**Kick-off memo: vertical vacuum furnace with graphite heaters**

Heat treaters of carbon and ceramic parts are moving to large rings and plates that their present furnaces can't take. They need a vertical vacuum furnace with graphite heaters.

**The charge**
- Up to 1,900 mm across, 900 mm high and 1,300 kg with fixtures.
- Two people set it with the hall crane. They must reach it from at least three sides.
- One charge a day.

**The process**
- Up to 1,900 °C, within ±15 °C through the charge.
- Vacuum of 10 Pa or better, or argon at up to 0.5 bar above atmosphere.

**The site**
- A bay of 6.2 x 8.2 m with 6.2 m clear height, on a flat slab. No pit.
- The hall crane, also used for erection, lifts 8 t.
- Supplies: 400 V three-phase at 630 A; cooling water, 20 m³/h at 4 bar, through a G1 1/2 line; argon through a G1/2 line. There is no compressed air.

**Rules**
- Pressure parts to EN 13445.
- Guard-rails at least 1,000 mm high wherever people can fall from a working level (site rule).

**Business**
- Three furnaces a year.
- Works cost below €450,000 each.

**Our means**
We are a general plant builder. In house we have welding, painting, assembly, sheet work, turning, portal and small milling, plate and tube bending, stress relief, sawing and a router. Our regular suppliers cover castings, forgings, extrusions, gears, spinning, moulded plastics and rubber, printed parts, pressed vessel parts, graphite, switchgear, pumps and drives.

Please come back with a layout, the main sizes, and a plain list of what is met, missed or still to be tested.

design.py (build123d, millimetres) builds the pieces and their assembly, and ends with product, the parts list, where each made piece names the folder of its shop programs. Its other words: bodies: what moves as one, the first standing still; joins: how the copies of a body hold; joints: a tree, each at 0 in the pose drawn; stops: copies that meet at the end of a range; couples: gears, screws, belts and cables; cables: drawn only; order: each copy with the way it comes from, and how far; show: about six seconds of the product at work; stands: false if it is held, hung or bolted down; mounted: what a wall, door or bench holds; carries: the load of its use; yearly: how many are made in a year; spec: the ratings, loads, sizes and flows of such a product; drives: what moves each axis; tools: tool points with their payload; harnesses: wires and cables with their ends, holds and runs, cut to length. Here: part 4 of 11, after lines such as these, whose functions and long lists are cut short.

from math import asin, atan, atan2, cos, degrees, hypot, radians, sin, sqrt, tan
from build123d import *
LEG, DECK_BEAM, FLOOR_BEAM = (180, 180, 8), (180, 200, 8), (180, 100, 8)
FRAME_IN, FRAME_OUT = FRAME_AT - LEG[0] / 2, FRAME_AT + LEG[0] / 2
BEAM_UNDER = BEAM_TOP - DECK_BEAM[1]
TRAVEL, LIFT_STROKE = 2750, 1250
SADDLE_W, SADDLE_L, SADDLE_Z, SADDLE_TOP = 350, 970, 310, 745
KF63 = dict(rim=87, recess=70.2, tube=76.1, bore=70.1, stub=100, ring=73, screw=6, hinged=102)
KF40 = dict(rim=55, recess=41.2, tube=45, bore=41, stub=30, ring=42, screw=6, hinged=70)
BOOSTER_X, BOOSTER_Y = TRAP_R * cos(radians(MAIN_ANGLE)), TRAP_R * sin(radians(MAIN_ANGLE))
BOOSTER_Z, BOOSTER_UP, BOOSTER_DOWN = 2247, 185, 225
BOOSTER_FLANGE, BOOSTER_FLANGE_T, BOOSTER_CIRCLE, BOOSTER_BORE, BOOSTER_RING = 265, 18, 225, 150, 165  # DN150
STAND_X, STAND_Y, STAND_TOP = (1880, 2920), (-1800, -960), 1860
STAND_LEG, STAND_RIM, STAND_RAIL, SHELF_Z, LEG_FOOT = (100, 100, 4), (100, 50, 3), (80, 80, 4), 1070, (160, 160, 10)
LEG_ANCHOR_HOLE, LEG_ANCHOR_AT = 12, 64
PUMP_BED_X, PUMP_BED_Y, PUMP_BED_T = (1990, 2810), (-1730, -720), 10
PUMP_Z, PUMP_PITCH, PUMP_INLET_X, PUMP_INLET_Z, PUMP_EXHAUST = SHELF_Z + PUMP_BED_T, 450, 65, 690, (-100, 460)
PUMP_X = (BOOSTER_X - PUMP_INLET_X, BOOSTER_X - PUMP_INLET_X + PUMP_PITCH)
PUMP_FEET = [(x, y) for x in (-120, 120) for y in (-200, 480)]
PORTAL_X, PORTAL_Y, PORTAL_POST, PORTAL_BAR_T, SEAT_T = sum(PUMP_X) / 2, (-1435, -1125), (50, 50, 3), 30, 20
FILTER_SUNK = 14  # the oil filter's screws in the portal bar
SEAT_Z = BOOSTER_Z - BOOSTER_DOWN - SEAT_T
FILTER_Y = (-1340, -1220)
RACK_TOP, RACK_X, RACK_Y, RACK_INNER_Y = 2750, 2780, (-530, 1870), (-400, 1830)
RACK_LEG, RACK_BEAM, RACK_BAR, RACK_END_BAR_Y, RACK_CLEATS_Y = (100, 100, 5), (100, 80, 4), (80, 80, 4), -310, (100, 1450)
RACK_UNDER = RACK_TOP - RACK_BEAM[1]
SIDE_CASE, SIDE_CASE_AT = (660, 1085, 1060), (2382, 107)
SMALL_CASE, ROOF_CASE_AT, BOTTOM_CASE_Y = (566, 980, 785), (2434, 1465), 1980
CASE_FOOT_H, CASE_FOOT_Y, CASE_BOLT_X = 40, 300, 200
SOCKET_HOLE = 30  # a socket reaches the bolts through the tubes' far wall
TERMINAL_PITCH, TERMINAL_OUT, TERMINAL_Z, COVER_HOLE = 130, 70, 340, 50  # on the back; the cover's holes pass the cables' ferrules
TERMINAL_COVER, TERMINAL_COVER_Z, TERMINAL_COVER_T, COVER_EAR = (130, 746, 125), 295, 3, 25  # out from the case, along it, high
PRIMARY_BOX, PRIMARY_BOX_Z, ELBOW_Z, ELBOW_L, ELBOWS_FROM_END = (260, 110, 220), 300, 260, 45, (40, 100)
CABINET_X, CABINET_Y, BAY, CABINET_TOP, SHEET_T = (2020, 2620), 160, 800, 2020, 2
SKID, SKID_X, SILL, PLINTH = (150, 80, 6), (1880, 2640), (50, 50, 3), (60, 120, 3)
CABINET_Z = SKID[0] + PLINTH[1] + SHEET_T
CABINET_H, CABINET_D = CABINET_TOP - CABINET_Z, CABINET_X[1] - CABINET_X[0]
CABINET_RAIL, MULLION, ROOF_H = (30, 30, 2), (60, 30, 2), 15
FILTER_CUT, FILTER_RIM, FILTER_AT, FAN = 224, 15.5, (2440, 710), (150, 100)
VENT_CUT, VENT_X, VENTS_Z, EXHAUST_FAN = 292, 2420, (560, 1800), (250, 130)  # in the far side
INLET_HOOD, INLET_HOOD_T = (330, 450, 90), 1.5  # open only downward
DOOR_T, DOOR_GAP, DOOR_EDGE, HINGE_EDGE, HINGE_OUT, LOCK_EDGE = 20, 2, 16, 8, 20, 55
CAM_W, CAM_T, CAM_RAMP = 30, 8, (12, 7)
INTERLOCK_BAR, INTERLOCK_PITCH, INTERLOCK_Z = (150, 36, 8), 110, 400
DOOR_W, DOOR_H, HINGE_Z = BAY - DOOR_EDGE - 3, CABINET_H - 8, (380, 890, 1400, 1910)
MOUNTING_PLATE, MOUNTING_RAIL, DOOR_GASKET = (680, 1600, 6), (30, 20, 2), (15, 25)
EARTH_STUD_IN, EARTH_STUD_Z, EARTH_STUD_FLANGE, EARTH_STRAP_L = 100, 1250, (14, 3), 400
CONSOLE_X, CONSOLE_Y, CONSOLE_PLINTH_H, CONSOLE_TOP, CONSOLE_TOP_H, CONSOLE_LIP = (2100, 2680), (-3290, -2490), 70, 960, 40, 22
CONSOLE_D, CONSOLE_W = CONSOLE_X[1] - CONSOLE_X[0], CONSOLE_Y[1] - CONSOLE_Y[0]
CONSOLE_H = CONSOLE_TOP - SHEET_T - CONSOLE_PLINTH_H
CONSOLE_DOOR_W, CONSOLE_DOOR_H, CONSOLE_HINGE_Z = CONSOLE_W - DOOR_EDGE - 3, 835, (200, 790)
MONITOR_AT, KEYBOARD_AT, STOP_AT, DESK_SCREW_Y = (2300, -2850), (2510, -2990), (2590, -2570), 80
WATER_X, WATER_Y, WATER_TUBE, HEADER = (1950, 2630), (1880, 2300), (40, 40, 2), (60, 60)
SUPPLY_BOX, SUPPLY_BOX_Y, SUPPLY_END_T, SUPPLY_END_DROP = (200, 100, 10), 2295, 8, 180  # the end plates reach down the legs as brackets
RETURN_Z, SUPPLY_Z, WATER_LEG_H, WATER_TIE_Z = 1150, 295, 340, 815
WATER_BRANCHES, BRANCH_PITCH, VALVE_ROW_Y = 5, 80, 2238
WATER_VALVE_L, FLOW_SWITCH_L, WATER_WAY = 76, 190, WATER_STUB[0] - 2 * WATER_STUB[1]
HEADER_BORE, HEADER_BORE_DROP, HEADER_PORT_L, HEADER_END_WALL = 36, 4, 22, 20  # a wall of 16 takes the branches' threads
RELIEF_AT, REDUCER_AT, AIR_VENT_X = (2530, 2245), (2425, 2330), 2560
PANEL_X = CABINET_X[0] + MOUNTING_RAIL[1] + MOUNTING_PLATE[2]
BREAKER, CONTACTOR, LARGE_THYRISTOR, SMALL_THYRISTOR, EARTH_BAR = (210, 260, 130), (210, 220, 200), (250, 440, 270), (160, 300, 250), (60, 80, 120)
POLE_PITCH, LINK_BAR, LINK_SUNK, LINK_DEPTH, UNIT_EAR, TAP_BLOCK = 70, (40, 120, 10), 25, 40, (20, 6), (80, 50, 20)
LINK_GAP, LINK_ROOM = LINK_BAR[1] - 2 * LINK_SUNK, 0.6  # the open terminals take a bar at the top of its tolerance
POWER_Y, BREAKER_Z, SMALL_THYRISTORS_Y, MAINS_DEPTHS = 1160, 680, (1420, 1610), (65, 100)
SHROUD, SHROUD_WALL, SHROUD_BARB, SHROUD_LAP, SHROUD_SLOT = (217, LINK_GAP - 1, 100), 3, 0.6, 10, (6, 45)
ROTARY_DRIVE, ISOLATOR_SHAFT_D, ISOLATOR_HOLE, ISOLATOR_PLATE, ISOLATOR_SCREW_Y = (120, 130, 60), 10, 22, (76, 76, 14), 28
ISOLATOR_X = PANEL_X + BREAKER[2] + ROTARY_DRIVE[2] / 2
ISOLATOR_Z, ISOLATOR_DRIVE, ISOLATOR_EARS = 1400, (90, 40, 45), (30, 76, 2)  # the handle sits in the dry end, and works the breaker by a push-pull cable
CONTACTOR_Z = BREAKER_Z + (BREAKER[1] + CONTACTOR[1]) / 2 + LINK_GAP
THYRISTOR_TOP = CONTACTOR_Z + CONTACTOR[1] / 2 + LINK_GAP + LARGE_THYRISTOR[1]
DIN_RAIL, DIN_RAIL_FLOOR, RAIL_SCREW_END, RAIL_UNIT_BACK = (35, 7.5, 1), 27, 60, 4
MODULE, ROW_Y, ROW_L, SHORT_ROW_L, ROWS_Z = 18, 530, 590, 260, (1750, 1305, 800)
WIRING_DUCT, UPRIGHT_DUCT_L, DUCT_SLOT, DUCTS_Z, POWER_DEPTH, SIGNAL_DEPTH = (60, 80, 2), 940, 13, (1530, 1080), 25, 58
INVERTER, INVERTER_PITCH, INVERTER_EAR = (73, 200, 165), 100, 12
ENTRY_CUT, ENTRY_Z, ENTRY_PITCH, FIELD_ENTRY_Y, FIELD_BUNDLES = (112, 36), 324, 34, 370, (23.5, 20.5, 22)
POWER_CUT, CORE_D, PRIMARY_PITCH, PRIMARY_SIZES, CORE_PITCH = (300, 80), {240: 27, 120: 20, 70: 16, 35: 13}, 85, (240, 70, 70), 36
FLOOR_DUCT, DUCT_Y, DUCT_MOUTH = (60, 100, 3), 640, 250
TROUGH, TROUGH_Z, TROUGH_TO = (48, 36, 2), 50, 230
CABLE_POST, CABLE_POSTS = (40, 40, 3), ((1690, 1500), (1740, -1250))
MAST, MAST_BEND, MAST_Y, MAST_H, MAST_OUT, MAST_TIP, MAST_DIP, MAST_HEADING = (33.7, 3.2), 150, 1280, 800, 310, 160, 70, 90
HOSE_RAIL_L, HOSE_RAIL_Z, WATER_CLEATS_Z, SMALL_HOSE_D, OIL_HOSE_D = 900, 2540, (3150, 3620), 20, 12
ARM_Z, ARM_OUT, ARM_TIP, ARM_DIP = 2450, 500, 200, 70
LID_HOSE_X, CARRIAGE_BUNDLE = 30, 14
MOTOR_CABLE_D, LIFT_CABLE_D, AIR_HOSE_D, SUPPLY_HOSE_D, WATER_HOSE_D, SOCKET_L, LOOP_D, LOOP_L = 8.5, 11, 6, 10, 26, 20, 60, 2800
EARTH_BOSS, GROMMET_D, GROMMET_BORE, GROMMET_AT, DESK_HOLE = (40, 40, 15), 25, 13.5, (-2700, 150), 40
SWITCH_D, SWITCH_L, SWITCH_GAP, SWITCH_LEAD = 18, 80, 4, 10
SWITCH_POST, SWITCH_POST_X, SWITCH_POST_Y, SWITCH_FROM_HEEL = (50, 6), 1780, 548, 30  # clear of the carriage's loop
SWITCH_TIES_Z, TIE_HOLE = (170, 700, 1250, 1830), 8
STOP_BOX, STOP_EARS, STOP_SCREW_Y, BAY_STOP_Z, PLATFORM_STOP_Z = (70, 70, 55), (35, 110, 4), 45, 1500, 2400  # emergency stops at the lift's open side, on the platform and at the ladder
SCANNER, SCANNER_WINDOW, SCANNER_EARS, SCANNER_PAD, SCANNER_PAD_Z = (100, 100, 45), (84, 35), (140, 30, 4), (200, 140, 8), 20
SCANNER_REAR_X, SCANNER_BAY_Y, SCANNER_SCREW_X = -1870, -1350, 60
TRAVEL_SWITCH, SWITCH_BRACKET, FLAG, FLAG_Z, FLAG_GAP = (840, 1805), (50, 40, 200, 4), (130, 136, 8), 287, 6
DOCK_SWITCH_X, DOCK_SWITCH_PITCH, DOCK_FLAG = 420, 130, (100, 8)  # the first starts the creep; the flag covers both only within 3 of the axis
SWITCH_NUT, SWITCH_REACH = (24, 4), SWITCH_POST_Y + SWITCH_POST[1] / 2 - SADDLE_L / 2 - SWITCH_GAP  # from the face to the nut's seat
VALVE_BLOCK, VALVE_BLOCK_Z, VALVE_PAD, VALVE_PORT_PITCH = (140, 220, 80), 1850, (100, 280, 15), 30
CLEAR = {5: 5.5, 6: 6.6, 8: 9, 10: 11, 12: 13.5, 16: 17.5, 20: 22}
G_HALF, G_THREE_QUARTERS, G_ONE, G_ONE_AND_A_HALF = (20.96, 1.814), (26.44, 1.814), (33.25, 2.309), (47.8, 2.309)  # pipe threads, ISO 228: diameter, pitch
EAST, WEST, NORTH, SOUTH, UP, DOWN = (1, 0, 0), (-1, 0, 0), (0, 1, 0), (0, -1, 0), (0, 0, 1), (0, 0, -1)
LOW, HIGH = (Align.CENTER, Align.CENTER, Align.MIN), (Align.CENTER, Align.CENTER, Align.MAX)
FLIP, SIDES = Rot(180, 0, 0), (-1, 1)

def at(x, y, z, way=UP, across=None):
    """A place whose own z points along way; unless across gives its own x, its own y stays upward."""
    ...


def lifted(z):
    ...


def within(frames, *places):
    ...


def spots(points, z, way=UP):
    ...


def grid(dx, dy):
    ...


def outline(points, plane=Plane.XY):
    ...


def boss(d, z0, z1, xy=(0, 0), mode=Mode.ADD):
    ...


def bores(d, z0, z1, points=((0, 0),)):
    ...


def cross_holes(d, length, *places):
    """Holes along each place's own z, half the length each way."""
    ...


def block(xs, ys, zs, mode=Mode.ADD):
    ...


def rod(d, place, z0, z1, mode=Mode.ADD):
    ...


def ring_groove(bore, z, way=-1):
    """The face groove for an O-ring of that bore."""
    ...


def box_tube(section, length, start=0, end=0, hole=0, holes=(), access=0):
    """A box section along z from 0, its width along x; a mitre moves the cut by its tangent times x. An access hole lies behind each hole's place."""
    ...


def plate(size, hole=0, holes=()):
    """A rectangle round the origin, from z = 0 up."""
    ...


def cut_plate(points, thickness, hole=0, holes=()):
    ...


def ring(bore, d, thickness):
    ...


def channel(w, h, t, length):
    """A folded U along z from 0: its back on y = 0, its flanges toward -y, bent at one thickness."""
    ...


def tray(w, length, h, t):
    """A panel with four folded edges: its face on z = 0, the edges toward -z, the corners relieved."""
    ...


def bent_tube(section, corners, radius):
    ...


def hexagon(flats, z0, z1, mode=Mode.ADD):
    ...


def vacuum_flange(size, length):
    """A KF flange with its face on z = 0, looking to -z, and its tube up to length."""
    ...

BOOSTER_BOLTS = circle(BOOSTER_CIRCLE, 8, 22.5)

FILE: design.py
# ---------------------------------------------------------------- pumps, bought
def make_booster():
    """A lobe pump: its rotors lie along y, the ports on z, the motor toward -y."""
    motor = at(-105, 0, 0, SOUTH)
    with BuildPart() as piece:
        for y0, y1, w, h, edge in ((-270, 270, 440, 245, 0), (-290, -268, 475, 275, 4), (268, 290, 475, 275, 4), (-335, -288, 445, 245, 18), (288, 385, 445, 245, 45)):
            with BuildPart() as casing:
                with BuildSketch(Plane.XZ.offset(-y0)):
                    SlotOverall(w, h)
                extrude(amount=y0 - y1)
                if edge:
                    fillet(casing.edges().group_by(Axis.Y)[0 if y0 < 0 else -1], edge)
        rod(190, at(105, 0, 0, SOUTH), 300, 345)  # bearing cover
        profile = [(0, 300), (100, 300), (100, 400), (125, 415), (125, 440), (118, 444), (118, 480), (125, 484), (125, 520), (112, 526), (112, 590), (118, 594), (118, 612), (112, 616)]
        profile += [(112, 860), (118, 864), (118, 915), (88, 954), (0, 954)]
        with BuildPart(mode=Mode.PRIVATE) as drive:
            revolve(outline(profile, Plane.XZ), axis=Axis.Z)
            block((-165, -90), (-60, 60), (640, 770))  # terminal box
            with BuildSketch(Plane.YZ):
                with Locations((-35, 735)):
                    RectangleRounded(90, 210, 25)
            extrude(amount=116)  # pad for the motor's feet
        add(motor * drive.part)
        for x, z in ((175, 80), (175, -80)):
            rod(24, at(x, 0, z, SOUTH), 300, 343)  # oil plugs
        for z0, z1 in ((BOOSTER_UP - BOOSTER_FLANGE_T, BOOSTER_UP), (-BOOSTER_DOWN, BOOSTER_FLANGE_T - BOOSTER_DOWN)):
            boss(BOOSTER_FLANGE, z0, z1)
            bores(12, z0, z1, BOOSTER_BOLTS)
        boss(190, -BOOSTER_DOWN, BOOSTER_UP)
        bores(BOOSTER_BORE, -BOOSTER_DOWN, BOOSTER_UP)
        ring_groove(BOOSTER_RING, -BOOSTER_DOWN, 1)
    return piece.part


def make_vane_pump():
    """Its feet stand on z = 0, its inlet lies on y = 0, the motor points to -y."""
    axis = at(0, 0, 260, SOUTH)
    with BuildPart() as piece:
        block((-150, 150), (60, 550), (90, 490))  # oil box
        fillet(piece.edges().filter_by(Axis.Y).group_by(Axis.Z)[-1], 40)
        for k in range(12):
            with BuildSketch(Plane.XZ.offset(-130 - 37 * k)):
                with Locations((0, 300)):
                    RectangleRounded(330, 400, 45)  # cooling fins
            extrude(amount=-14)
        block((-160, 160), (-60, 80), (70, 500))  # pump head
        for side in SIDES:
            block((side * 95, side * 155), (-250, 550), (20, 75))  # runners
            block((side * 95, side * 150), (-60, 550), (70, 95))
        for xy in PUMP_FEET:
            boss(55, 0, 20, xy)
        profile = [(0, 55), (145, 55), (145, 130), (128, 150), (128, 185), (100, 200), (78, 215), (78, 440), (93, 446), (93, 510), (68, 532), (0, 532)]
        with BuildPart(mode=Mode.PRIVATE) as drive:
            revolve(outline(profile, Plane.XZ), axis=Axis.Z)
            block((-45, 45), (60, 100), (235, 430))  # terminal box
        add(axis * drive.part)
        add(at(PUMP_INLET_X, 0, PUMP_INLET_Z, DOWN) * vacuum_flange(KF63, PUMP_INLET_Z - 490))
        boss(105, 495, 530, (PUMP_INLET_X, 0))
        bores(68, 420, 600, [(PUMP_INLET_X, 0)])
        add(at(0, *PUMP_EXHAUST, NORTH) * vacuum_flange(KF40, 45))
        rod(39, at(0, *PUMP_EXHAUST, NORTH), 5, 80, Mode.SUBTRACT)
        boss(40, 485, 520, (-70, 105))  # oil filler
        bores(10, 0, 18, PUMP_FEET)
    return piece.part


def make_oil_filter():
    """Two bowls under one head, which hangs from z = 0."""
    places = [(0, y - sum(FILTER_Y) / 2) for y in FILTER_Y]
    with BuildPart() as piece:
        for xy in places:
            boss(108, -270, -30, xy)
        fillet(piece.edges().group_by(Axis.Z)[0], 20)
        block((-50, 50), (-118, 118), (-35, 0))
        for xy in places:
            boss(48, -370, -265, xy)
        bores(8, -18, 0, places)
    return piece.part


COMPRESSOR_OUTLET = at(-195, -88, 400, WEST)


def make_compressor():
    tank = at(0, 0, 220, EAST)
    with BuildPart() as piece:
        rod(250, tank, -370, 370)
        fillet(piece.edges().filter_by(GeomType.CIRCLE), 85)
        block((-160, 200), (-70, 70), (320, 385))  # saddle
        with BuildPart() as shroud:
            block((-45, 215), (-100, 100), (380, 650))
            chamfer(shroud.edges().filter_by(Axis.X).group_by(Axis.Z)[-1], 45)
        boss(100, 380, 560, (-110, 0))  # cylinder
        for z in range(500, 600, 20):
            boss(150, z, z + 10, (-110, 0))
        boss(120, 560, 625, (-110, 0))
        rod(70, at(-110, 0, 560, WEST), 0, 150)  # air filter
        block((-195, -125), (-115, -60), (300, 470))  # pressure switch
        boss(16, 600, 680, (-165, -20))
        rod(45, at(-165, -20, 690, SOUTH), -12, 12)  # gauge
        rod(16, at(-250, 0, 50, NORTH), -150, 150)
        for side in SIDES:
            rod(100, at(-250, 0, 50, NORTH), side * 115, side * 150)  # wheels
            block((-270, -230), (side * 70, side * 80), (45, 140))
        boss(40, 0, 110, (250, 0))  # foot
        with BuildLine() as path:
            FilletPolyline((280, -75, 290), (400, -75, 540), (400, 75, 540), (280, 75, 290), radius=35)
        with BuildSketch(Plane(path.wire() @ 0, z_dir=path.wire() % 0)):
            Circle(10)
        sweep(path=path.wire())  # handle
    return piece.part


# ---------------------------------------------------------------- pump stand
STAND_W, STAND_D = STAND_X[1] - STAND_X[0], STAND_Y[1] - STAND_Y[0]


def make_leg_foot():
    return plate(LEG_FOOT, LEG_ANCHOR_HOLE, [(side * LEG_ANCHOR_AT, side * LEG_ANCHOR_AT) for side in SIDES])


def make_stand_leg():
    return box_tube(STAND_LEG, STAND_TOP - STAND_RIM[1] - LEG_FOOT[2])


def make_stand_long_rim():
    return box_tube(STAND_RIM, STAND_W - STAND_RIM[0], 45, -45)


def make_stand_short_rim():
    return box_tube(STAND_RIM, STAND_D - STAND_RIM[0], 45, -45)


def make_stand_long_rail():
    return box_tube(STAND_RAIL, STAND_W - 2 * STAND_LEG[0])


def make_stand_short_rail():
    return box_tube(STAND_RAIL, STAND_D - 2 * STAND_LEG[0])


def make_pump_bed():
    with BuildPart() as piece:
        block(PUMP_BED_X, PUMP_BED_Y, (0, PUMP_BED_T))
        bores(CLEAR[10], 0, PUMP_BED_T, [(x + dx, BOOSTER_Y + dy) for x in PUMP_X for dx, dy in PUMP_FEET])
    return piece.part


def make_portal_post():
    return box_tube(PORTAL_POST, SEAT_Z - PORTAL_BAR_T - PUMP_Z)


def make_portal_bar():
    middle, t = sum(PORTAL_Y) / 2, PORTAL_BAR_T
    with BuildPart() as piece:
        add(plate((PORTAL_POST[0], PORTAL_Y[1] - PORTAL_Y[0] + PORTAL_POST[0], t)))
        bores(CLEAR[8], 0, t, [(0, y - middle) for y in FILTER_Y])
        bores(15, t - FILTER_SUNK, t, [(0, y - middle) for y in FILTER_Y])
    return piece.part


# ---------------------------------------------------------------- transformers, bought, and their frame
CASE_BOLTS = grid(2 * CASE_BOLT_X, 2 * CASE_FOOT_Y)
TERMINALS = [TERMINAL_PITCH * (k - 2.5) for k in range(6)]
RACK_SPAN = RACK_X - RACK_BEAM[0] / 2 - FRAME_OUT - RACK_BEAM[0]


def primary_glands(size, end):
    return at((PRIMARY_BOX[0] - size[0]) / 2 + 10, end * (size[1] + PRIMARY_BOX[1]) / 2, PRIMARY_BOX_Z, DOWN)


def water_elbows(size, end):
    return [at(-size[0] / 2 - ELBOW_L, end * (size[1] / 2 - y), ELBOW_Z - ELBOW_L, DOWN) for y in ELBOWS_FROM_END]


def transformer_core(size):
    """Three limbs with their coils, between two yokes"""
    w, length, h = size
    limb, pitch, floor, top = 0.24 * w, 0.31 * length, CASE_FOOT_H + 5, CASE_FOOT_H + 0.82 * h
    with BuildPart() as piece:
        for z0, z1 in ((floor, floor + limb), (top - limb, top)):
            block((-limb / 2, limb / 2), (-pitch - limb / 2, pitch + limb / 2), (z0, z1))
        for y in (-pitch, 0, pitch):
            boss(limb, floor, top, (0, y))
            boss(0.92 * pitch, floor + limb + 20, top - limb - 20, (0, y))
    return piece.part


def terminal_lug(size, k, way):
    """Where a cable leaves its terminal, upward or away from the case."""
    return Pos(-size[0] / 2 - TERMINAL_OUT, TERMINALS[k], TERMINAL_Z) * (lifted(20) if way == UP else at(-25, 0, 0, way))


def terminal_cover(size, way):
    """An insulating box, screwed to the case; its two halves close round the cables."""
    (out, length, h), t, back, z = TERMINAL_COVER, TERMINAL_COVER_T, -size[0] / 2, TERMINAL_COVER_Z
    with BuildPart() as piece:
        block((back - out, back), (-length / 2, length / 2), (z, z + h))
        block((back - t, back), (-length / 2 - COVER_EAR, length / 2 + COVER_EAR), (z, z + h))
        block((back - out + t, back), (t - length / 2, length / 2 - t), (z + t, z + h - t), Mode.SUBTRACT)
        for k in range(len(TERMINALS)):
            rod(COVER_HOLE, terminal_lug(size, k, way), 0, h, Mode.SUBTRACT)
        for y, up in grid(length + COVER_EAR, h - 2 * COVER_EAR):
            rod(12, at(back - t, y, z + h / 2 + up, WEST), 0, 4)  # screw heads
    return piece.part


def transformer_case(size, end, way=UP):
    """A sheet case on two channel feet, with six water-cooled terminals under a cover on its back (-x); mains and water come at one end."""
    w, length, h = size
    with BuildPart() as piece:
        block((-w / 2, w / 2), (-length / 2, length / 2), (CASE_FOOT_H, CASE_FOOT_H + h))
        block((3 - w / 2, w / 2 - 3), (3 - length / 2, length / 2 - 3), (CASE_FOOT_H + 5, CASE_FOOT_H + h - 3), Mode.SUBTRACT)
        bores(60, CASE_FOOT_H, CASE_FOOT_H + 5, [(side * (w / 2 - 80), 0) for side in SIDES])  # air inlets and drains
        add(transformer_core(size))
        for side in SIDES:
            block((-w / 2, w / 2 + 12), (side * CASE_FOOT_Y - 40, side * CASE_FOOT_Y + 40), (0, CASE_FOOT_H))
            block((w / 2 - 40, w), (side * CASE_FOOT_Y - 34, side * CASE_FOOT_Y + 34), (6, CASE_FOOT_H), Mode.SUBTRACT)
        bores(12, 0, 30, CASE_BOLTS)
        with Locations(primary_glands(size, end)):
            Box(*PRIMARY_BOX, align=HIGH)
        for elbow in water_elbows(size, end):
            rod(G_THREE_QUARTERS[0], elbow, -ELBOW_L, 0)
            rod(36, at(-w / 2, elbow.position.Y, ELBOW_Z, WEST), 0, ELBOW_L + 20)
            rod(WATER_WAY, elbow, -ELBOW_L, 0, Mode.SUBTRACT)
        for y in TERMINALS:
            rod(70, at(-w / 2, y, TERMINAL_Z, WEST), 0, 25)
            block((-w / 2 - TERMINAL_OUT - 25, -w / 2), (y - 22, y + 22), (TERMINAL_Z - 20, TERMINAL_Z + 20))
        add(terminal_cover(size, way))
    return piece.part


def make_side_transformer():
    w, length, h = SIDE_CASE
    top = CASE_FOOT_H + h
    with BuildPart() as piece:
        add(transformer_case(SIDE_CASE, 1))
        block((-w / 2 - 3, w / 2 + 3), (-length / 2 - 3, length / 2 + 3), (top - 20, top))  # lid
        block((3 - w / 2, w / 2 - 3), (3 - length / 2, length / 2 - 3), (top - 21, top - 3), Mode.SUBTRACT)
        with Locations(*[(x + dx, 0, top) for x in (-235, 45, 235) for dx in (-39, -13, 13, 39)]):
            Box(12, length - 110, 10, mode=Mode.SUBTRACT)  # louvres
        block((w / 2, w / 2 + 15), (35 - length / 2, length / 2 - 35), (top - 310, top - 50))  # front hatch, a folded pan
        block((w / 2 - 5, w / 2 + 12), (38 - length / 2, length / 2 - 38), (top - 307, top - 53), Mode.SUBTRACT)
        for x, y in ((140, -400), (-95, 400)):
            boss(44, top, top + 14, (x, y))
            with Locations(at(x, y, top + 48, EAST)):
                Torus(32, 9)  # lifting eyes
    return piece.part

def make_small_transformer(way):
    top = CASE_FOOT_H + SMALL_CASE[2]
    with BuildPart() as piece:
        add(transformer_case(SMALL_CASE, -1, way))
        for side in SIDES:
            block((-side * 84 - 5, -side * 84 + 5), (side * 290 - 45, side * 290 + 45), (top, top + 60))  # lifting lugs
            cross_holes(24, 12, at(-side * 84, side * 290, top + 34, EAST))
    return piece.part


def make_rack_leg():
    return box_tube(RACK_LEG, RACK_UNDER - LEG_FOOT[2])


def make_rack_outer_beam():
    return box_tube(RACK_BEAM, RACK_Y[1] - RACK_Y[0])


def make_rack_inner_beam():
    return box_tube(RACK_BEAM, RACK_INNER_Y[1] - RACK_INNER_Y[0], hole=CLEAR[12], holes=[at(0, 0, y - RACK_INNER_Y[0], SOUTH) for y in RACK_CLEATS_Y], access=SOCKET_HOLE)


def make_rack_end_bar():
    return box_tube(RACK_BAR, RACK_SPAN)


def rack_bar(x):
    return box_tube(RACK_BAR, RACK_SPAN, hole=CLEAR[12], holes=[at(0, 0, x + side * CASE_BOLT_X - FRAME_OUT - RACK_BEAM[0], NORTH) for side in SIDES], access=SOCKET_HOLE)


def make_rack_front_bar():
    return rack_bar(SIDE_CASE_AT[0])


def make_rack_rear_bar():
    return rack_bar(ROOF_CASE_AT[0])


def make_rack_cap():
    return plate((*RACK_BEAM[:2], 4))


# ---------------------------------------------------------------- cabinet and console
CABINET_MIDDLE = sum(CABINET_X) / 2
BAYS_Y, CABINET_MID_Z, ROOF_X = (CABINET_Y + BAY / 2, CABINET_Y + 1.5 * BAY), CABINET_Z + CABINET_H / 2, CABINET_MIDDLE + (DOOR_T + DOOR_GAP) / 2
POWER_ENTRY_X, MAINS_ENTRY_Y, EARTH_Y, PRIMARY_ENTRY_Y = PANEL_X + sum(MAINS_DEPTHS) / 2, POWER_Y + POLE_PITCH / 2, POWER_Y + 2 * POLE_PITCH, SMALL_THYRISTORS_Y[0]


def make_cabinet_skid():
    """A rolled channel along z: its web lies on y = 0, its flanges point to +y."""
    h, w, t = SKID
    length = SKID_X[1] - SKID_X[0]
    with BuildPart() as piece:
        block((-h / 2, h / 2), (0, w), (0, length))
        block((t - h / 2, h / 2 - t), (t, w), (0, length), Mode.SUBTRACT)
        cross_holes(14, 3 * t, *[at(h / 2, w / 2, z, EAST) for z in (60, length - 60)])  # anchors
    return piece.part


def make_cabinet_sill():
    return box_tube(SILL, 2 * BAY - 2 * SKID[2])


def make_plinth_front():
    return box_tube(PLINTH, BAY)


def make_plinth_side():
    return box_tube(PLINTH, CABINET_D - 2 * PLINTH[0])


def make_cabinet_floor():
    with BuildPart() as piece:
        add(plate((CABINET_D, 2 * BAY, SHEET_T)))
        with Locations((POWER_ENTRY_X - CABINET_MIDDLE, MAINS_ENTRY_Y - CABINET_Y - BAY)):
            Box(*POWER_CUT[::-1], SHEET_T, align=LOW, mode=Mode.SUBTRACT)
    return piece.part


def make_cabinet_side():
    x, z = FILTER_AT[0] - CABINET_MIDDLE, FILTER_AT[1] - CABINET_Z
    handle = at(CABINET_MIDDLE - ISOLATOR_X, 0, ISOLATOR_Z - CABINET_Z, NORTH)
    with BuildPart() as piece:
        add(channel(CABINET_D, CABINET_RAIL[0], SHEET_T, CABINET_H))
        block((-x - FILTER_CUT / 2, -x + FILTER_CUT / 2), (-5, 5), (z - FILTER_CUT / 2, z + FILTER_CUT / 2), Mode.SUBTRACT)
        cross_holes(ISOLATOR_HOLE, 4 * SHEET_T, handle)
        cross_holes(CLEAR[5], 4 * SHEET_T, *within([handle], *spots(ISOLATOR_SCREWS, 0)))
    return piece.part


ISOLATOR_SCREWS = [(0, side * ISOLATOR_SCREW_Y) for side in SIDES]


def make_vent_side():
    """The power bay's side, with the air inlet and the exhaust fan."""
    with BuildPart() as piece:
        add(channel(CABINET_D, CABINET_RAIL[0], SHEET_T, CABINET_H))
        with Locations(*[(VENT_X - CABINET_MIDDLE, 0, z - CABINET_Z) for z in VENTS_Z]):
            Box(VENT_CUT, 4 * SHEET_T, VENT_CUT, mode=Mode.SUBTRACT)
    return piece.part


def make_cabinet_mullion():
    return box_tube(MULLION, CABINET_H)


def make_cabinet_rail():
    return box_tube(CABINET_RAIL, BAY - MULLION[0] / 2 - 2 * SHEET_T)


def make_cabinet_back():
    return plate((BAY, CABINET_H, SHEET_T))


def make_entry_back():
    with BuildPart() as piece:
        add(make_cabinet_back())
        with Locations(*[(BAYS_Y[0] - y, ENTRY_Z - CABINET_MID_Z) for y in (DUCT_Y, FIELD_ENTRY_Y)]):
            Box(*ENTRY_CUT, SHEET_T, align=LOW, mode=Mode.SUBTRACT)
    return piece.part


def make_cabinet_roof():
    return tray(CABINET_D + DOOR_T + DOOR_GAP, BAY, ROOF_H, SHEET_T)


def make_entry_roof():
    with BuildPart() as piece:
        add(make_cabinet_roof())
        with Locations((POWER_ENTRY_X - ROOF_X, PRIMARY_ENTRY_Y - BAYS_Y[1])):
            Box(*POWER_CUT[::-1], SHEET_T, align=HIGH, mode=Mode.SUBTRACT)
    return piece.part


def make_mounting_rail():
    return box_tube(MOUNTING_RAIL, MOUNTING_PLATE[0])


INTERLOCKS = [(side * INTERLOCK_PITCH / 2, 0) for side in SIDES]


def make_interlock_bar():
    """Across the back of the mullion; it holds a switch behind each door."""
    return plate(INTERLOCK_BAR, SWITCH_D, INTERLOCKS)


def door(w, h):
    """Its face looks to +z; the hinges are at -x, the lock at +x."""
    with BuildPart() as piece:
        add(tray(w, h, DOOR_T, SHEET_T))
        bores(22.3, -SHEET_T, 0, [(w / 2 - LOCK_EDGE, 0)])
    return piece.part


def make_cabinet_door():
    return door(DOOR_W, DOOR_H)


def make_door_gasket():
    """It stands on the door's inside and is pressed against the frame. Its hollow is left off"""
    (wide, high), w, h = DOOR_GASKET, DOOR_W - 4 * SHEET_T, DOOR_H - 8 * SHEET_T
    with BuildPart() as piece:
        with BuildSketch():
            RectangleRounded(w, h, 2 * wide)
            RectangleRounded(w - 2 * wide, h - 2 * wide, wide, mode=Mode.SUBTRACT)
        extrude(amount=-high)
    return piece.part


def make_earth_stud():
    """The strap's ring lies on its flange; washer and nut are left off"""
    d, t = EARTH_STUD_FLANGE
    with BuildPart() as piece:
        boss(d, 0, t)
        boss(6, t, t + 12)
    return piece.part


def make_hinge_leaf():
    """The fixed half, under z = 0, with its pin; the frame lies at -x."""
    with BuildPart() as piece:
        boss(12, -25, 0)
        block((-HINGE_OUT, 0), (-6, 6), (-25, 0))
        boss(6, 0, 18)
    return piece.part


def make_hinge_knuckle(side):
    with BuildPart() as piece:
        boss(12, 0, 25)
        block((-14, 0), (0, side * (DOOR_EDGE - HINGE_EDGE)), (0, 25))
        bores(6.1, 0, 20)
    return piece.part


CAM_Z = -DOOR_T - DOOR_GAP - CABINET_RAIL[0] - 0.2


def make_lock_body():
    with BuildPart() as piece:
        with BuildSketch():
            with Locations((0, -45)):
                SlotOverall(150, 30, rotation=90)
        extrude(amount=8)
        boss(22, -16, 0)
        bores(12.1, -16, 8)
    return piece.part


def make_door_lock_nut():
    with BuildPart() as piece:
        hexagon(27, 0, 6)
        bores(22, 0, 6)
    return piece.part


def make_lock_handle():
    """The lever hangs down when the door is locked."""
    with BuildPart() as piece:
        boss(12, CAM_Z, 12)
        boss(20, 8.1, 22)
        block((-8, 8), (-105, 0), (12, 22))
        boss(16, -20, -16.1)
        bores(6, CAM_Z, CAM_Z + 14)
    return piece.part


def make_lock_cam():
    """With its screw; it reaches behind the frame, toward +x, and its ramps draw the door onto its gasket."""
    with BuildPart() as piece:
        with BuildSketch(Plane.YZ.offset(-9)):
            half = [(CAM_W / 2, CAM_Z - CAM_T), (CAM_W / 2, CAM_Z - CAM_RAMP[1]), (CAM_W / 2 - CAM_RAMP[0], CAM_Z)]
            Polygon(*half, *[(-y, z) for y, z in half[::-1]], align=None)
        extrude(amount=LOCK_EDGE - 1)
        hexagon(10, CAM_Z - CAM_T - 4, CAM_Z - CAM_T)
        boss(6, CAM_Z, CAM_Z + 10)
    return piece.part


def make_filter_grille(cut, fan=None):
    with BuildPart() as piece:
        Box(cut + 2 * FILTER_RIM, cut + 2 * FILTER_RIM, 14, align=LOW)
        chamfer(piece.edges().group_by(Axis.Z)[-1], 6)
        Box(cut, cut, 18, align=HIGH)
        for side in SIDES:
            block((-20, 20), (side * cut / 2, side * (cut / 2 + 0.6)), (-8, -SHEET_T))  # barbs
        if fan:
            boss(fan[0], -fan[1], 0)
        with Locations((0, 0, 14)):
            with GridLocations(1, 14, 1, cut // 14 - 1):
                Box(cut - 20, 5, 6, mode=Mode.SUBTRACT)
    return piece.part


def make_inlet_filter():
    """Its hood keeps spray out and draws air from below."""
    (w, h, out), t = INLET_HOOD, INLET_HOOD_T
    with BuildPart() as piece:
        block((-w / 2, w / 2), (w / 2 - h, w / 2), (0, out))
        block((t - w / 2, w / 2 - t), (w / 2 - h, w / 2 - t), (t, out - t), Mode.SUBTRACT)
        add(make_filter_grille(VENT_CUT))
    return piece.part


CONSOLE_MIDDLE = (sum(CONSOLE_X) / 2, sum(CONSOLE_Y) / 2)
DESK_X = CONSOLE_MIDDLE[0] + DOOR_T / 2
DESK_SCREWS = [(x, y + side * DESK_SCREW_Y) for x, y in (MONITOR_AT, KEYBOARD_AT) for side in SIDES]


def make_console_plinth():
    return tray(CONSOLE_D + DOOR_T + 4 * SHEET_T, CONSOLE_W + 4 * SHEET_T, CONSOLE_PLINTH_H, SHEET_T)


def make_console_shell():
    with BuildPart() as piece:
        add(channel(CONSOLE_W, CONSOLE_D, SHEET_T, CONSOLE_H))
        cross_holes(GROMMET_D, 4 * SHEET_T, at(GROMMET_AT[0] - CONSOLE_MIDDLE[1], 0, GROMMET_AT[1] - CONSOLE_PLINTH_H, NORTH))
    return piece.part


def make_console_grommet():
    with BuildPart() as piece:
        boss(GROMMET_D + 8, 0, 6)
        boss(GROMMET_D, -SHEET_T, 0)
        boss(GROMMET_D + 1.2, -6, -SHEET_T)
        bores(GROMMET_BORE, -6, 6)
    return piece.part


def make_console_jamb():
    return box_tube(CABINET_RAIL, CONSOLE_H)


def make_console_top():
    with BuildPart() as piece:
        add(tray(CONSOLE_D + DOOR_T + 2 * CONSOLE_LIP, CONSOLE_W + 2 * CONSOLE_LIP, CONSOLE_TOP_H, SHEET_T))
        bores(CLEAR[5], -SHEET_T, 0, [(x - DESK_X, y - CONSOLE_MIDDLE[1]) for x, y in DESK_SCREWS])
        bores(DESK_HOLE, -SHEET_T, 0, [(x - DESK_X, y - CONSOLE_MIDDLE[1]) for x, y in (MONITOR_AT, KEYBOARD_AT)])
        bores(22.3, -SHEET_T, 0, [(STOP_AT[0] - DESK_X, STOP_AT[1] - CONSOLE_MIDDLE[1])])
    return piece.part


def make_console_door():
    return door(CONSOLE_DOOR_W, CONSOLE_DOOR_H)


def make_monitor():
    with BuildPart() as piece:
        block((-5, 30), (-245, 245), (35, 430))
        fillet(piece.edges().filter_by(Axis.X), 10)
        block((27, 30), (-228, 228), (58, 413), Mode.SUBTRACT)  # screen
        block((-35, -5), (-40, 40), (10, 280))
        block((-70, 50), (-110, 110), (0, 14))
        bores(5, 0, 12, [(0, side * DESK_SCREW_Y) for side in SIDES])
    return piece.part


def make_keyboard():
    with BuildPart() as piece:
        block((-72, 72), (-220, 220), (0, 16))
        fillet(piece.edges().filter_by(Axis.Z), 8)
        for y0, y1 in ((-208, 65), (75, 130), (140, 208)):
            with Locations((0, (y0 + y1) / 2, 16)):
                with GridLocations(21, 1, 6, 1):
                    Box(17, y1 - y0, 5, align=LOW)  # rows of keys
        bores(5, 0, 12, [(0, side * DESK_SCREW_Y) for side in SIDES])
    return piece.part


def make_stop_button():
    with BuildPart() as piece:
        boss(40, 20, 39)
        fillet(piece.edges().group_by(Axis.Z)[-1], 8)
        boss(29.5, 0, 11)
        boss(22, -47, 20)
    return piece.part


def make_stop_button_nut():
    return ring(22, 29, 6)


# ---------------------------------------------------------------- switchgear, bought (its back on z = 0, y upward), and its plates
INVERTERS_Y = [DUCT_Y + k * INVERTER_PITCH for k in (-1, 0, 1)]
INVERTER_SCREWS = [(0, side * (INVERTER[1] + INVERTER_EAR) / 2) for side in SIDES]
POLES, SHORT_ROW_Y = [k * POLE_PITCH for k in (-1, 0, 1)], ROW_Y + (SHORT_ROW_L - ROW_L) / 2
RAIL_SCREWS = [(y + side * (length / 2 - RAIL_SCREW_END), z) for y, length, z in zip((ROW_Y, ROW_Y, SHORT_ROW_Y), (ROW_L, ROW_L, SHORT_ROW_L), ROWS_Z) for side in SIDES]
LINKS_Z = [CONTACTOR_Z + side * (CONTACTOR[1] + LINK_GAP) / 2 for side in SIDES]
POWER_UNITS = [
    (BREAKER, POWER_Y, BREAKER_Z),
    (CONTACTOR, POWER_Y, CONTACTOR_Z),
    (LARGE_THYRISTOR, POWER_Y, THYRISTOR_TOP - LARGE_THYRISTOR[1] / 2),
    *[(SMALL_THYRISTOR, y, THYRISTOR_TOP - SMALL_THYRISTOR[1] / 2) for y in SMALL_THYRISTORS_Y],
    (EARTH_BAR, EARTH_Y, BREAKER_Z - (BREAKER[1] - EARTH_BAR[1]) / 2),
]


def ear_holes(size):
    return [(side * (size[0] / 2 - 7), side * (size[1] + UNIT_EAR[0]) / 2) for side in SIDES]


def mounting_plate(bay, thread_d, screws):
    """Tapped at the screws' places (y, z) in the product."""
    return plate(MOUNTING_PLATE, thread_d, [(y - BAYS_Y[bay], z - CABINET_MID_Z) for y, z in screws])


def make_control_plate():
    return mounting_plate(0, 5, [(y, ROWS_Z[2] + z) for y in INVERTERS_Y for _, z in INVERTER_SCREWS] + RAIL_SCREWS)


def make_power_plate():
    return mounting_plate(1, 6, [(y + dy, z + dz) for size, y, z in POWER_UNITS for dy, dz in ear_holes(size)])


def power_unit(size, *link_sides):
    """A case on a base with two ears; box terminals take the link bars from above (+1) or below (-1)."""
    w, h, _ = size
    with BuildPart() as piece:
        Box(*size, align=LOW)
        chamfer(piece.edges().group_by(Axis.Z)[-1], 4)
        add(plate((w, h + 2 * UNIT_EAR[0], UNIT_EAR[1]), CLEAR[6], ear_holes(size)))
        for side in link_sides:
            with Locations(*[(x, side * (h + LINK_GAP) / 2, LINK_DEPTH) for x in POLES]):
                Box(LINK_BAR[0] + LINK_ROOM, LINK_BAR[1], LINK_BAR[2] + LINK_ROOM, align=LOW, mode=Mode.SUBTRACT)
            bores(18, LINK_DEPTH + 30, size[2], [(x, side * (h - LINK_SUNK - 5) / 2) for x in POLES])  # wells over the terminals' screws
        for side in SIDES * (1 in link_sides):
            block((side * (w / 2 - 1), side * w), (h / 2 - SHROUD_LAP, h / 2), (LINK_DEPTH - 6, LINK_DEPTH), Mode.SUBTRACT)  # notches for a shroud
    return piece.part


def tap_block(size, side, depth):
    """The face of a block of tap-off terminals, on the left (-1) or right (+1) of a unit's load end."""
    return at(side * (size[0] / 2 + TAP_BLOCK[2]), (size[1] - TAP_BLOCK[0]) / 2 - SHROUD_LAP, depth, (side, 0, 0))


BREAKER_TAP, CONTACTOR_TAPS = tap_block(BREAKER, -1, 85), [tap_block(CONTACTOR, 1, depth) for depth in (55, 145)]


def make_main_breaker():
    depth = BREAKER[2]
    with BuildPart() as piece:
        add(power_unit(BREAKER, 1))
        add(lifted(depth) * plate(ROTARY_DRIVE))
        with Locations(BREAKER_TAP):
            Box(*TAP_BLOCK, align=HIGH)
    return piece.part


def make_isolator_plate():
    with BuildPart() as piece:
        Box(*ISOLATOR_PLATE, align=LOW)
        fillet(piece.edges().filter_by(Axis.Z), 8)
        bores(ISOLATOR_SHAFT_D + 0.1, 0, ISOLATOR_PLATE[2])
        bores(5, 0, 12, ISOLATOR_SCREWS)
    return piece.part


def make_isolator_handle():
    """It points up when the supply is on. Its square shaft is drawn round"""
    seat = ISOLATOR_PLATE[2] + 0.1
    with BuildPart() as piece:
        boss(ISOLATOR_SHAFT_D, 10 - ISOLATOR_DRIVE[2], seat)
        boss(ISOLATOR_SHAFT_D + 6, -6, -0.1)
        boss(50, seat, seat + 30)
        block((-11, 11), (-30, 110), (seat + 14, seat + 38))
        cross_holes(9, 30, at(0, 50, seat + 26, EAST))  # for a padlock
    return piece.part


def make_isolator_drive():
    """Behind the wall, it turns the handle's quarter turn into the cable's stroke."""
    with BuildPart() as piece:
        Box(*ISOLATOR_DRIVE, align=LOW)
        add(plate(ISOLATOR_EARS, CLEAR[5], ISOLATOR_SCREWS))
        bores(ISOLATOR_HOLE, 0, 6)
        bores(ISOLATOR_SHAFT_D + 0.2, 0, ISOLATOR_DRIVE[2] - 5)
    return piece.part


def make_heater_contactor():
    with BuildPart() as piece:
        add(power_unit(CONTACTOR, -1, 1))
        block((-70, 70), (-60, 60), (CONTACTOR[2], CONTACTOR[2] + 15))  # arc chamber
        with Locations(*CONTACTOR_TAPS):
            Box(*TAP_BLOCK, align=HIGH)
    return piece.part


def thyristor_controller(size, *link_sides):
    w, h, depth = size
    with BuildPart() as piece:
        add(power_unit(size, *link_sides))
        with Locations((0, 0, UNIT_EAR[1] + 4)):
            with GridLocations(w / 10, 1, 9, 1):
                Box(w / 16, h, 24, align=LOW, mode=Mode.SUBTRACT)  # air ways of the heat sink
        block((-35, 35), (h / 4 - 25, h / 4 + 25), (depth - 2, depth), Mode.SUBTRACT)  # display
    return piece.part


def make_large_thyristor():
    return thyristor_controller(LARGE_THYRISTOR, -1)


def make_small_thyristor():
    return thyristor_controller(SMALL_THYRISTOR)


def make_earth_bar():
    return power_unit(EARTH_BAR)


def make_link_bar():
    return plate(LINK_BAR)


def make_link_shroud():
    """Its walls clip over the lower unit, and it closes the gap to the next against fingers; its slots let the air through."""
    (w, h, depth), catch = SHROUD, BREAKER[0] / 2 - SHROUD_BARB
    inside = w / 2 - SHROUD_WALL
    with BuildPart() as piece:
        block((-w / 2, w / 2), (-h / 2, h / 2), (depth - SHROUD_WALL, depth))
        for side in SIDES:
            block((side * inside, side * w / 2), (-h / 2 - SHROUD_LAP, h / 2), (UNIT_EAR[1], depth))
            barb = [(side * inside, LINK_DEPTH), (side * catch, LINK_DEPTH), (side * catch, LINK_DEPTH - 2), (side * inside, LINK_DEPTH - 6)]
            extrude(outline(barb, Plane.XZ.offset(h / 2)), amount=SHROUD_LAP, dir=SOUTH)
        with Locations((0, 0, depth)):
            with GridLocations(10, 1, 17, 1):
                Box(*SHROUD_SLOT, 4 * SHROUD_WALL, mode=Mode.SUBTRACT)
    return piece.part


def make_din_rail(length):
    (w, h, t), ends, floor = DIN_RAIL, (-length / 2, length / 2), DIN_RAIL_FLOOR / 2
    with BuildPart() as piece:
        block(ends, (-floor, floor), (0, h))
        block(ends, (-w / 2, w / 2), (h - t, h))
        block(ends, (t - floor, floor - t), (t, h), Mode.SUBTRACT)
        bores(CLEAR[5], 0, t, [(side * (length / 2 - RAIL_SCREW_END), 0) for side in SIDES])
    return piece.part


def make_rail_unit(size, modules=1):
    """A unit, or a row of like modules, that snaps onto the rail; its terminals lie in the shoulders."""
    (w, h, depth), (rail, top, lip) = size, DIN_RAIL
    with BuildPart() as piece:
        block((-w / 2, w / 2), (-h / 2, h / 2), (RAIL_UNIT_BACK, depth - 20))
        block((-w / 2, w / 2), (22 - h / 2, h / 2 - 22), (RAIL_UNIT_BACK, depth))
        block((-w, w), (0.5 - rail / 2, rail / 2 - 0.5), (0, top), Mode.SUBTRACT)
        block((-w, w), (-rail / 2, rail / 2), (top - lip, top), Mode.SUBTRACT)  # behind the claws
        if modules > 1:
            with Locations((0, 0, depth)):
                with GridLocations(w / modules, 1, modules - 1, 1):
                    Box(1, h, 4, mode=Mode.SUBTRACT)
    return piece.part


def slotted_duct(length):
    """Along x, with its lid on."""
    w, depth, t = WIRING_DUCT
    with BuildPart() as piece:
        Box(length, w, depth, align=LOW)
        block((-length, length), (t - w / 2, w / 2 - t), (t, depth - t), Mode.SUBTRACT)
        with Locations((0, 0, depth / 2)):
            with GridLocations(MODULE, 1, 2 * (length // (2 * MODULE)) - 1, 1):
                Box(DUCT_SLOT, w, depth - 16, mode=Mode.SUBTRACT)
    return piece.part


def make_wiring_duct():
    return slotted_duct(ROW_L)


def make_upright_duct():
    """Its fingers are broken out where the two level ducts meet it."""
    (w, depth, t), half = WIRING_DUCT, (DUCTS_Z[0] - DUCTS_Z[1]) // 2
    with BuildPart() as piece:
        add(slotted_duct(UPRIGHT_DUCT_L))
        for x in (-half, half):
            block((x - w / 2, x + w / 2), (0, w), (t, depth - t), Mode.SUBTRACT)
    return piece.part


def make_inverter():
    w, h, depth = INVERTER
    with BuildPart() as piece:
        Box(*INVERTER, align=LOW)
        add(plate((w, h + 2 * INVERTER_EAR, 5), CLEAR[5], INVERTER_SCREWS))
        block((-25, 25), (20, 75), (depth - 2, depth), Mode.SUBTRACT)  # keypad
    return piece.part


def entry_plate(cut, holes):
    """A rubber plate that grips each cable or bundle (diameter, x, y); it snaps into its cut-out."""
    length, w = cut
    with BuildPart() as piece:
        add(plate((length + 16, w + 16, 10)))
        Box(length, w, 10, align=HIGH)
        for side in SIDES:
            block((16 - length / 2, length / 2 - 16), (side * w / 2, side * (w / 2 + 0.6)), (-8, -SHEET_T))  # barbs
        for d, *xy in holes:
            bores(d, -10, 10, [xy])
    return piece.part


def make_cable_entry():
    return entry_plate(ENTRY_CUT, [(d, (1 - k) * ENTRY_PITCH, 0) for k, d in enumerate((LIFT_CABLE_D, LIFT_CABLE_D, CARRIAGE_BUNDLE))])


def make_field_entry():
    return entry_plate(ENTRY_CUT, [(d, (1 - k) * ENTRY_PITCH, 0) for k, d in enumerate(FIELD_BUNDLES)])


def make_mains_entry():
    return entry_plate(POWER_CUT, [(CORE_D[120 if (k, depth) == (3, MAINS_DEPTHS[0]) else 240], (k - 1.5) * POLE_PITCH, POWER_ENTRY_X - PANEL_X - depth) for k in range(4) for depth in MAINS_DEPTHS])


def primary_holes(k):
    """Three phases and an earth core of half their section: diameter, x, y."""
    return [(CORE_D[PRIMARY_SIZES[k] // half], (k - 1) * PRIMARY_PITCH + x, y) for half, (x, y) in zip((1, 1, 1, 2), grid(CORE_PITCH, CORE_PITCH))]


def make_primary_entry():
    """It seals round each core by itself."""
    return entry_plate(POWER_CUT, [hole for k in range(len(PRIMARY_SIZES)) for hole in primary_holes(k)])


# ---------------------------------------------------------------- cable ways, limit switches and valve block
VALVE_SCREWS = [(0, side * (VALVE_BLOCK[1] / 2 + 15)) for side in SIDES]
VALVE_PORTS = [at(VALVE_PORT_PITCH * (k - 1.5), VALVE_BLOCK[1] / 2 + 15, z, NORTH) for k in range(4) for z in (35, 65)]
VALVE_INLET = at(-VALVE_BLOCK[0] / 2 + 30, -VALVE_BLOCK[1] / 2 - 60, VALVE_BLOCK[2] / 2, SOUTH)
MAST_END, ARM_END = (at(out, 0, z, (cos(radians(dip)), 0, -sin(radians(dip)))) * lifted(tip) for out, z, dip, tip in ((MAST_OUT, MAST_H, MAST_DIP, MAST_TIP), (ARM_OUT, 0, ARM_DIP, ARM_TIP)))
MAST_CORNERS = [(0, 0, 0), (0, 0, MAST_H), (MAST_OUT, 0, MAST_H), tuple(MAST_END.position)]
ARM_CORNERS = [(0, 0, 0), (ARM_OUT, 0, 0), tuple(ARM_END.position)]
LIFT_SWITCHES_Z = (SADDLE_Z + SWITCH_LEAD, SADDLE_TOP + LIFT_STROKE - SWITCH_LEAD)  # from there the lift creeps on by its encoders


def make_floor_duct():
    w, h, wall = FLOOR_DUCT
    with BuildPart() as piece:
        add(box_tube(FLOOR_DUCT, 2 * FRAME_IN))
        for z in (0, 2 * FRAME_IN):
            block((-w, w), (h / 2 - 2 * wall, h), (z - DUCT_MOUTH, z + DUCT_MOUTH), Mode.SUBTRACT)
    return piece.part


def make_cable_post():
    return box_tube(CABLE_POST, BEAM_UNDER - FLOOR_BEAM[1])


def make_hose_rail():
    return box_tube(CABLE_POST, HOSE_RAIL_L)


def make_cable_trough():
    return channel(*TROUGH, FRAME_OUT + TROUGH_TO)


def make_cable_arm():
    return bent_tube(MAST, ARM_CORNERS, MAST_BEND)


def make_cable_mast():
    return bent_tube(MAST, MAST_CORNERS, MAST_BEND)


def make_earth_boss():
    return plate(EARTH_BOSS, 12, [(EARTH_BOSS[0] / 2 - 14, 0)])


def make_proximity_switch(nut_z):
    """Its face lies on z = 0 and looks to +z; its cable is moulded on. Its lock nut, from nut_z on, is drawn up against what holds it."""
    with BuildPart() as piece:
        boss(SWITCH_D, 10 - SWITCH_L, 0)
        hexagon(SWITCH_NUT[0], nut_z, nut_z + SWITCH_NUT[1])
        boss(12, -SWITCH_L, 0)
    return piece.part


def make_switch_post():
    """An angle, drawn from its heel."""
    w, t = SWITCH_POST
    with BuildPart() as piece:
        add(cut_plate([(0, 0), (w, 0), (w, t), (t, t), (t, w), (0, w)], BEAM_UNDER - FLOOR_BEAM[1]))
        cross_holes(SWITCH_D, 4 * t, *[at(SWITCH_FROM_HEEL, 0, z - FLOOR_BEAM[1], NORTH) for z in LIFT_SWITCHES_Z])
        cross_holes(TIE_HOLE, 4 * t, *[at(w - 1.5 * TIE_HOLE, 0, z - FLOOR_BEAM[1], NORTH) for z in SWITCH_TIES_Z])
        cross_holes(5, 4 * t, *[at(0, w / 2, BAY_STOP_Z + z - FLOOR_BEAM[1], EAST) for _, z in STOP_SCREWS])
    return piece.part


def make_switch_bracket():
    """An angle: its shelf lies under z = 0, its leg goes down at +x."""
    shelf, w, h, t = SWITCH_BRACKET
    with BuildPart() as piece:
        add(at(-shelf / 2 + t, w / 2, 0, SOUTH) * channel(2 * shelf, h, t, w))
        block((t - shelf / 2, shelf), (-w, w), (-h, 0), Mode.INTERSECT)
        bores(SWITCH_D, -t, 0)
    return piece.part


def make_switch_flag():
    return plate(FLAG)


def make_dock_flag():
    """An angle on the right bearer, drawn from its heel."""
    w, t = DOCK_FLAG
    return cut_plate([(0, 0), (w, 0), (w, t), (t, t), (t, w), (0, w)], FLAG[1])


STOP_SCREWS = [(0, side * STOP_SCREW_Y) for side in SIDES]


def make_stop_box():
    with BuildPart() as piece:
        Box(*STOP_BOX, align=LOW)
        fillet(piece.edges().filter_by(Axis.Z), 6)
        add(plate(STOP_EARS, CLEAR[5], STOP_SCREWS))
        add(lifted(STOP_BOX[2]) * make_stop_button())
    return piece.part


SCANNER_SCREWS = [(side * SCANNER_SCREW_X, 0) for side in SIDES]


def make_scanner_pad():
    return plate(SCANNER_PAD, 5, SCANNER_SCREWS)


def make_safety_scanner():
    """It looks to +y and to both sides; its cable leaves at either side of its back."""
    d, h = SCANNER_WINDOW
    with BuildPart() as piece:
        Box(*SCANNER, align=LOW)
        fillet(piece.edges().filter_by(Axis.Z).group_by(Axis.Y)[-1], 30)
        add(plate(SCANNER_EARS, CLEAR[5], SCANNER_SCREWS))
        with Locations((0, 0, SCANNER[2])):
            Cone(d / 2 - 10, d / 2, h, align=LOW)
    return piece.part


def make_valve_pad():
    return plate(VALVE_PAD, 6, VALVE_SCREWS)


def make_valve_block():
    """Four valves with two ports each on top (+y), and the filter regulator with the inlet below."""
    w, h, depth = VALVE_BLOCK
    with BuildPart() as piece:
        Box(*VALVE_BLOCK, align=LOW)
        add(plate((40, h + 50, 6), CLEAR[6], VALVE_SCREWS))
        for port in VALVE_PORTS:
            rod(12, port, -15, 0)
        rod(44, VALVE_INLET, -60, -15)
        rod(16, VALVE_INLET, -15, 0)
    return piece.part


# ---------------------------------------------------------------- water stand
WATER_W = WATER_X[1] - WATER_X[0]
BRANCHES = [WATER_W / 2 + BRANCH_PITCH * (k - (WATER_BRANCHES - 1) / 2) for k in range(WATER_BRANCHES)]
SUPPLY_FROM, SUPPLY_L = WATER_X[0] + WATER_TUBE[0] + SUPPLY_END_T, WATER_W - 2 * (WATER_TUBE[0] + SUPPLY_END_T)
WATER_VALVES = [(WATER_X[0] + x, VALVE_ROW_Y) for x in BRANCHES]


def make_water_post():
    return box_tube(WATER_TUBE, RETURN_Z)


def make_water_leg():
    return box_tube(WATER_TUBE, WATER_LEG_H)


def make_water_side_rail():
    return box_tube(WATER_TUBE, WATER_Y[1] - WATER_Y[0] - 2 * WATER_TUBE[0])


def make_water_cross_rail():
    length = WATER_W - 2 * WATER_TUBE[0]
    return box_tube(WATER_TUBE, length, hole=14, holes=[at(0, 0, z, NORTH) for z in (80, length - 80)])


def make_return_header():
    """A square bar, drilled along from the port for the plant's water."""
    with BuildPart() as piece:
        add(lifted(-HEADER_PORT_L) * plate((*HEADER, WATER_W + HEADER_PORT_L)))
        bores(HEADER_BORE, 0, WATER_W - HEADER_END_WALL, [(0, -HEADER_BORE_DROP)])
        bores(G_ONE_AND_A_HALF[0], -HEADER_PORT_L, 0)
        cross_holes(G_THREE_QUARTERS[0], HEADER[1], *[at(0, HEADER[1] / 2, z, NORTH) for z in BRANCHES])
        cross_holes(G_HALF[0], HEADER[1], at(0, 0, AIR_VENT_X - WATER_X[0], NORTH))
    return piece.part
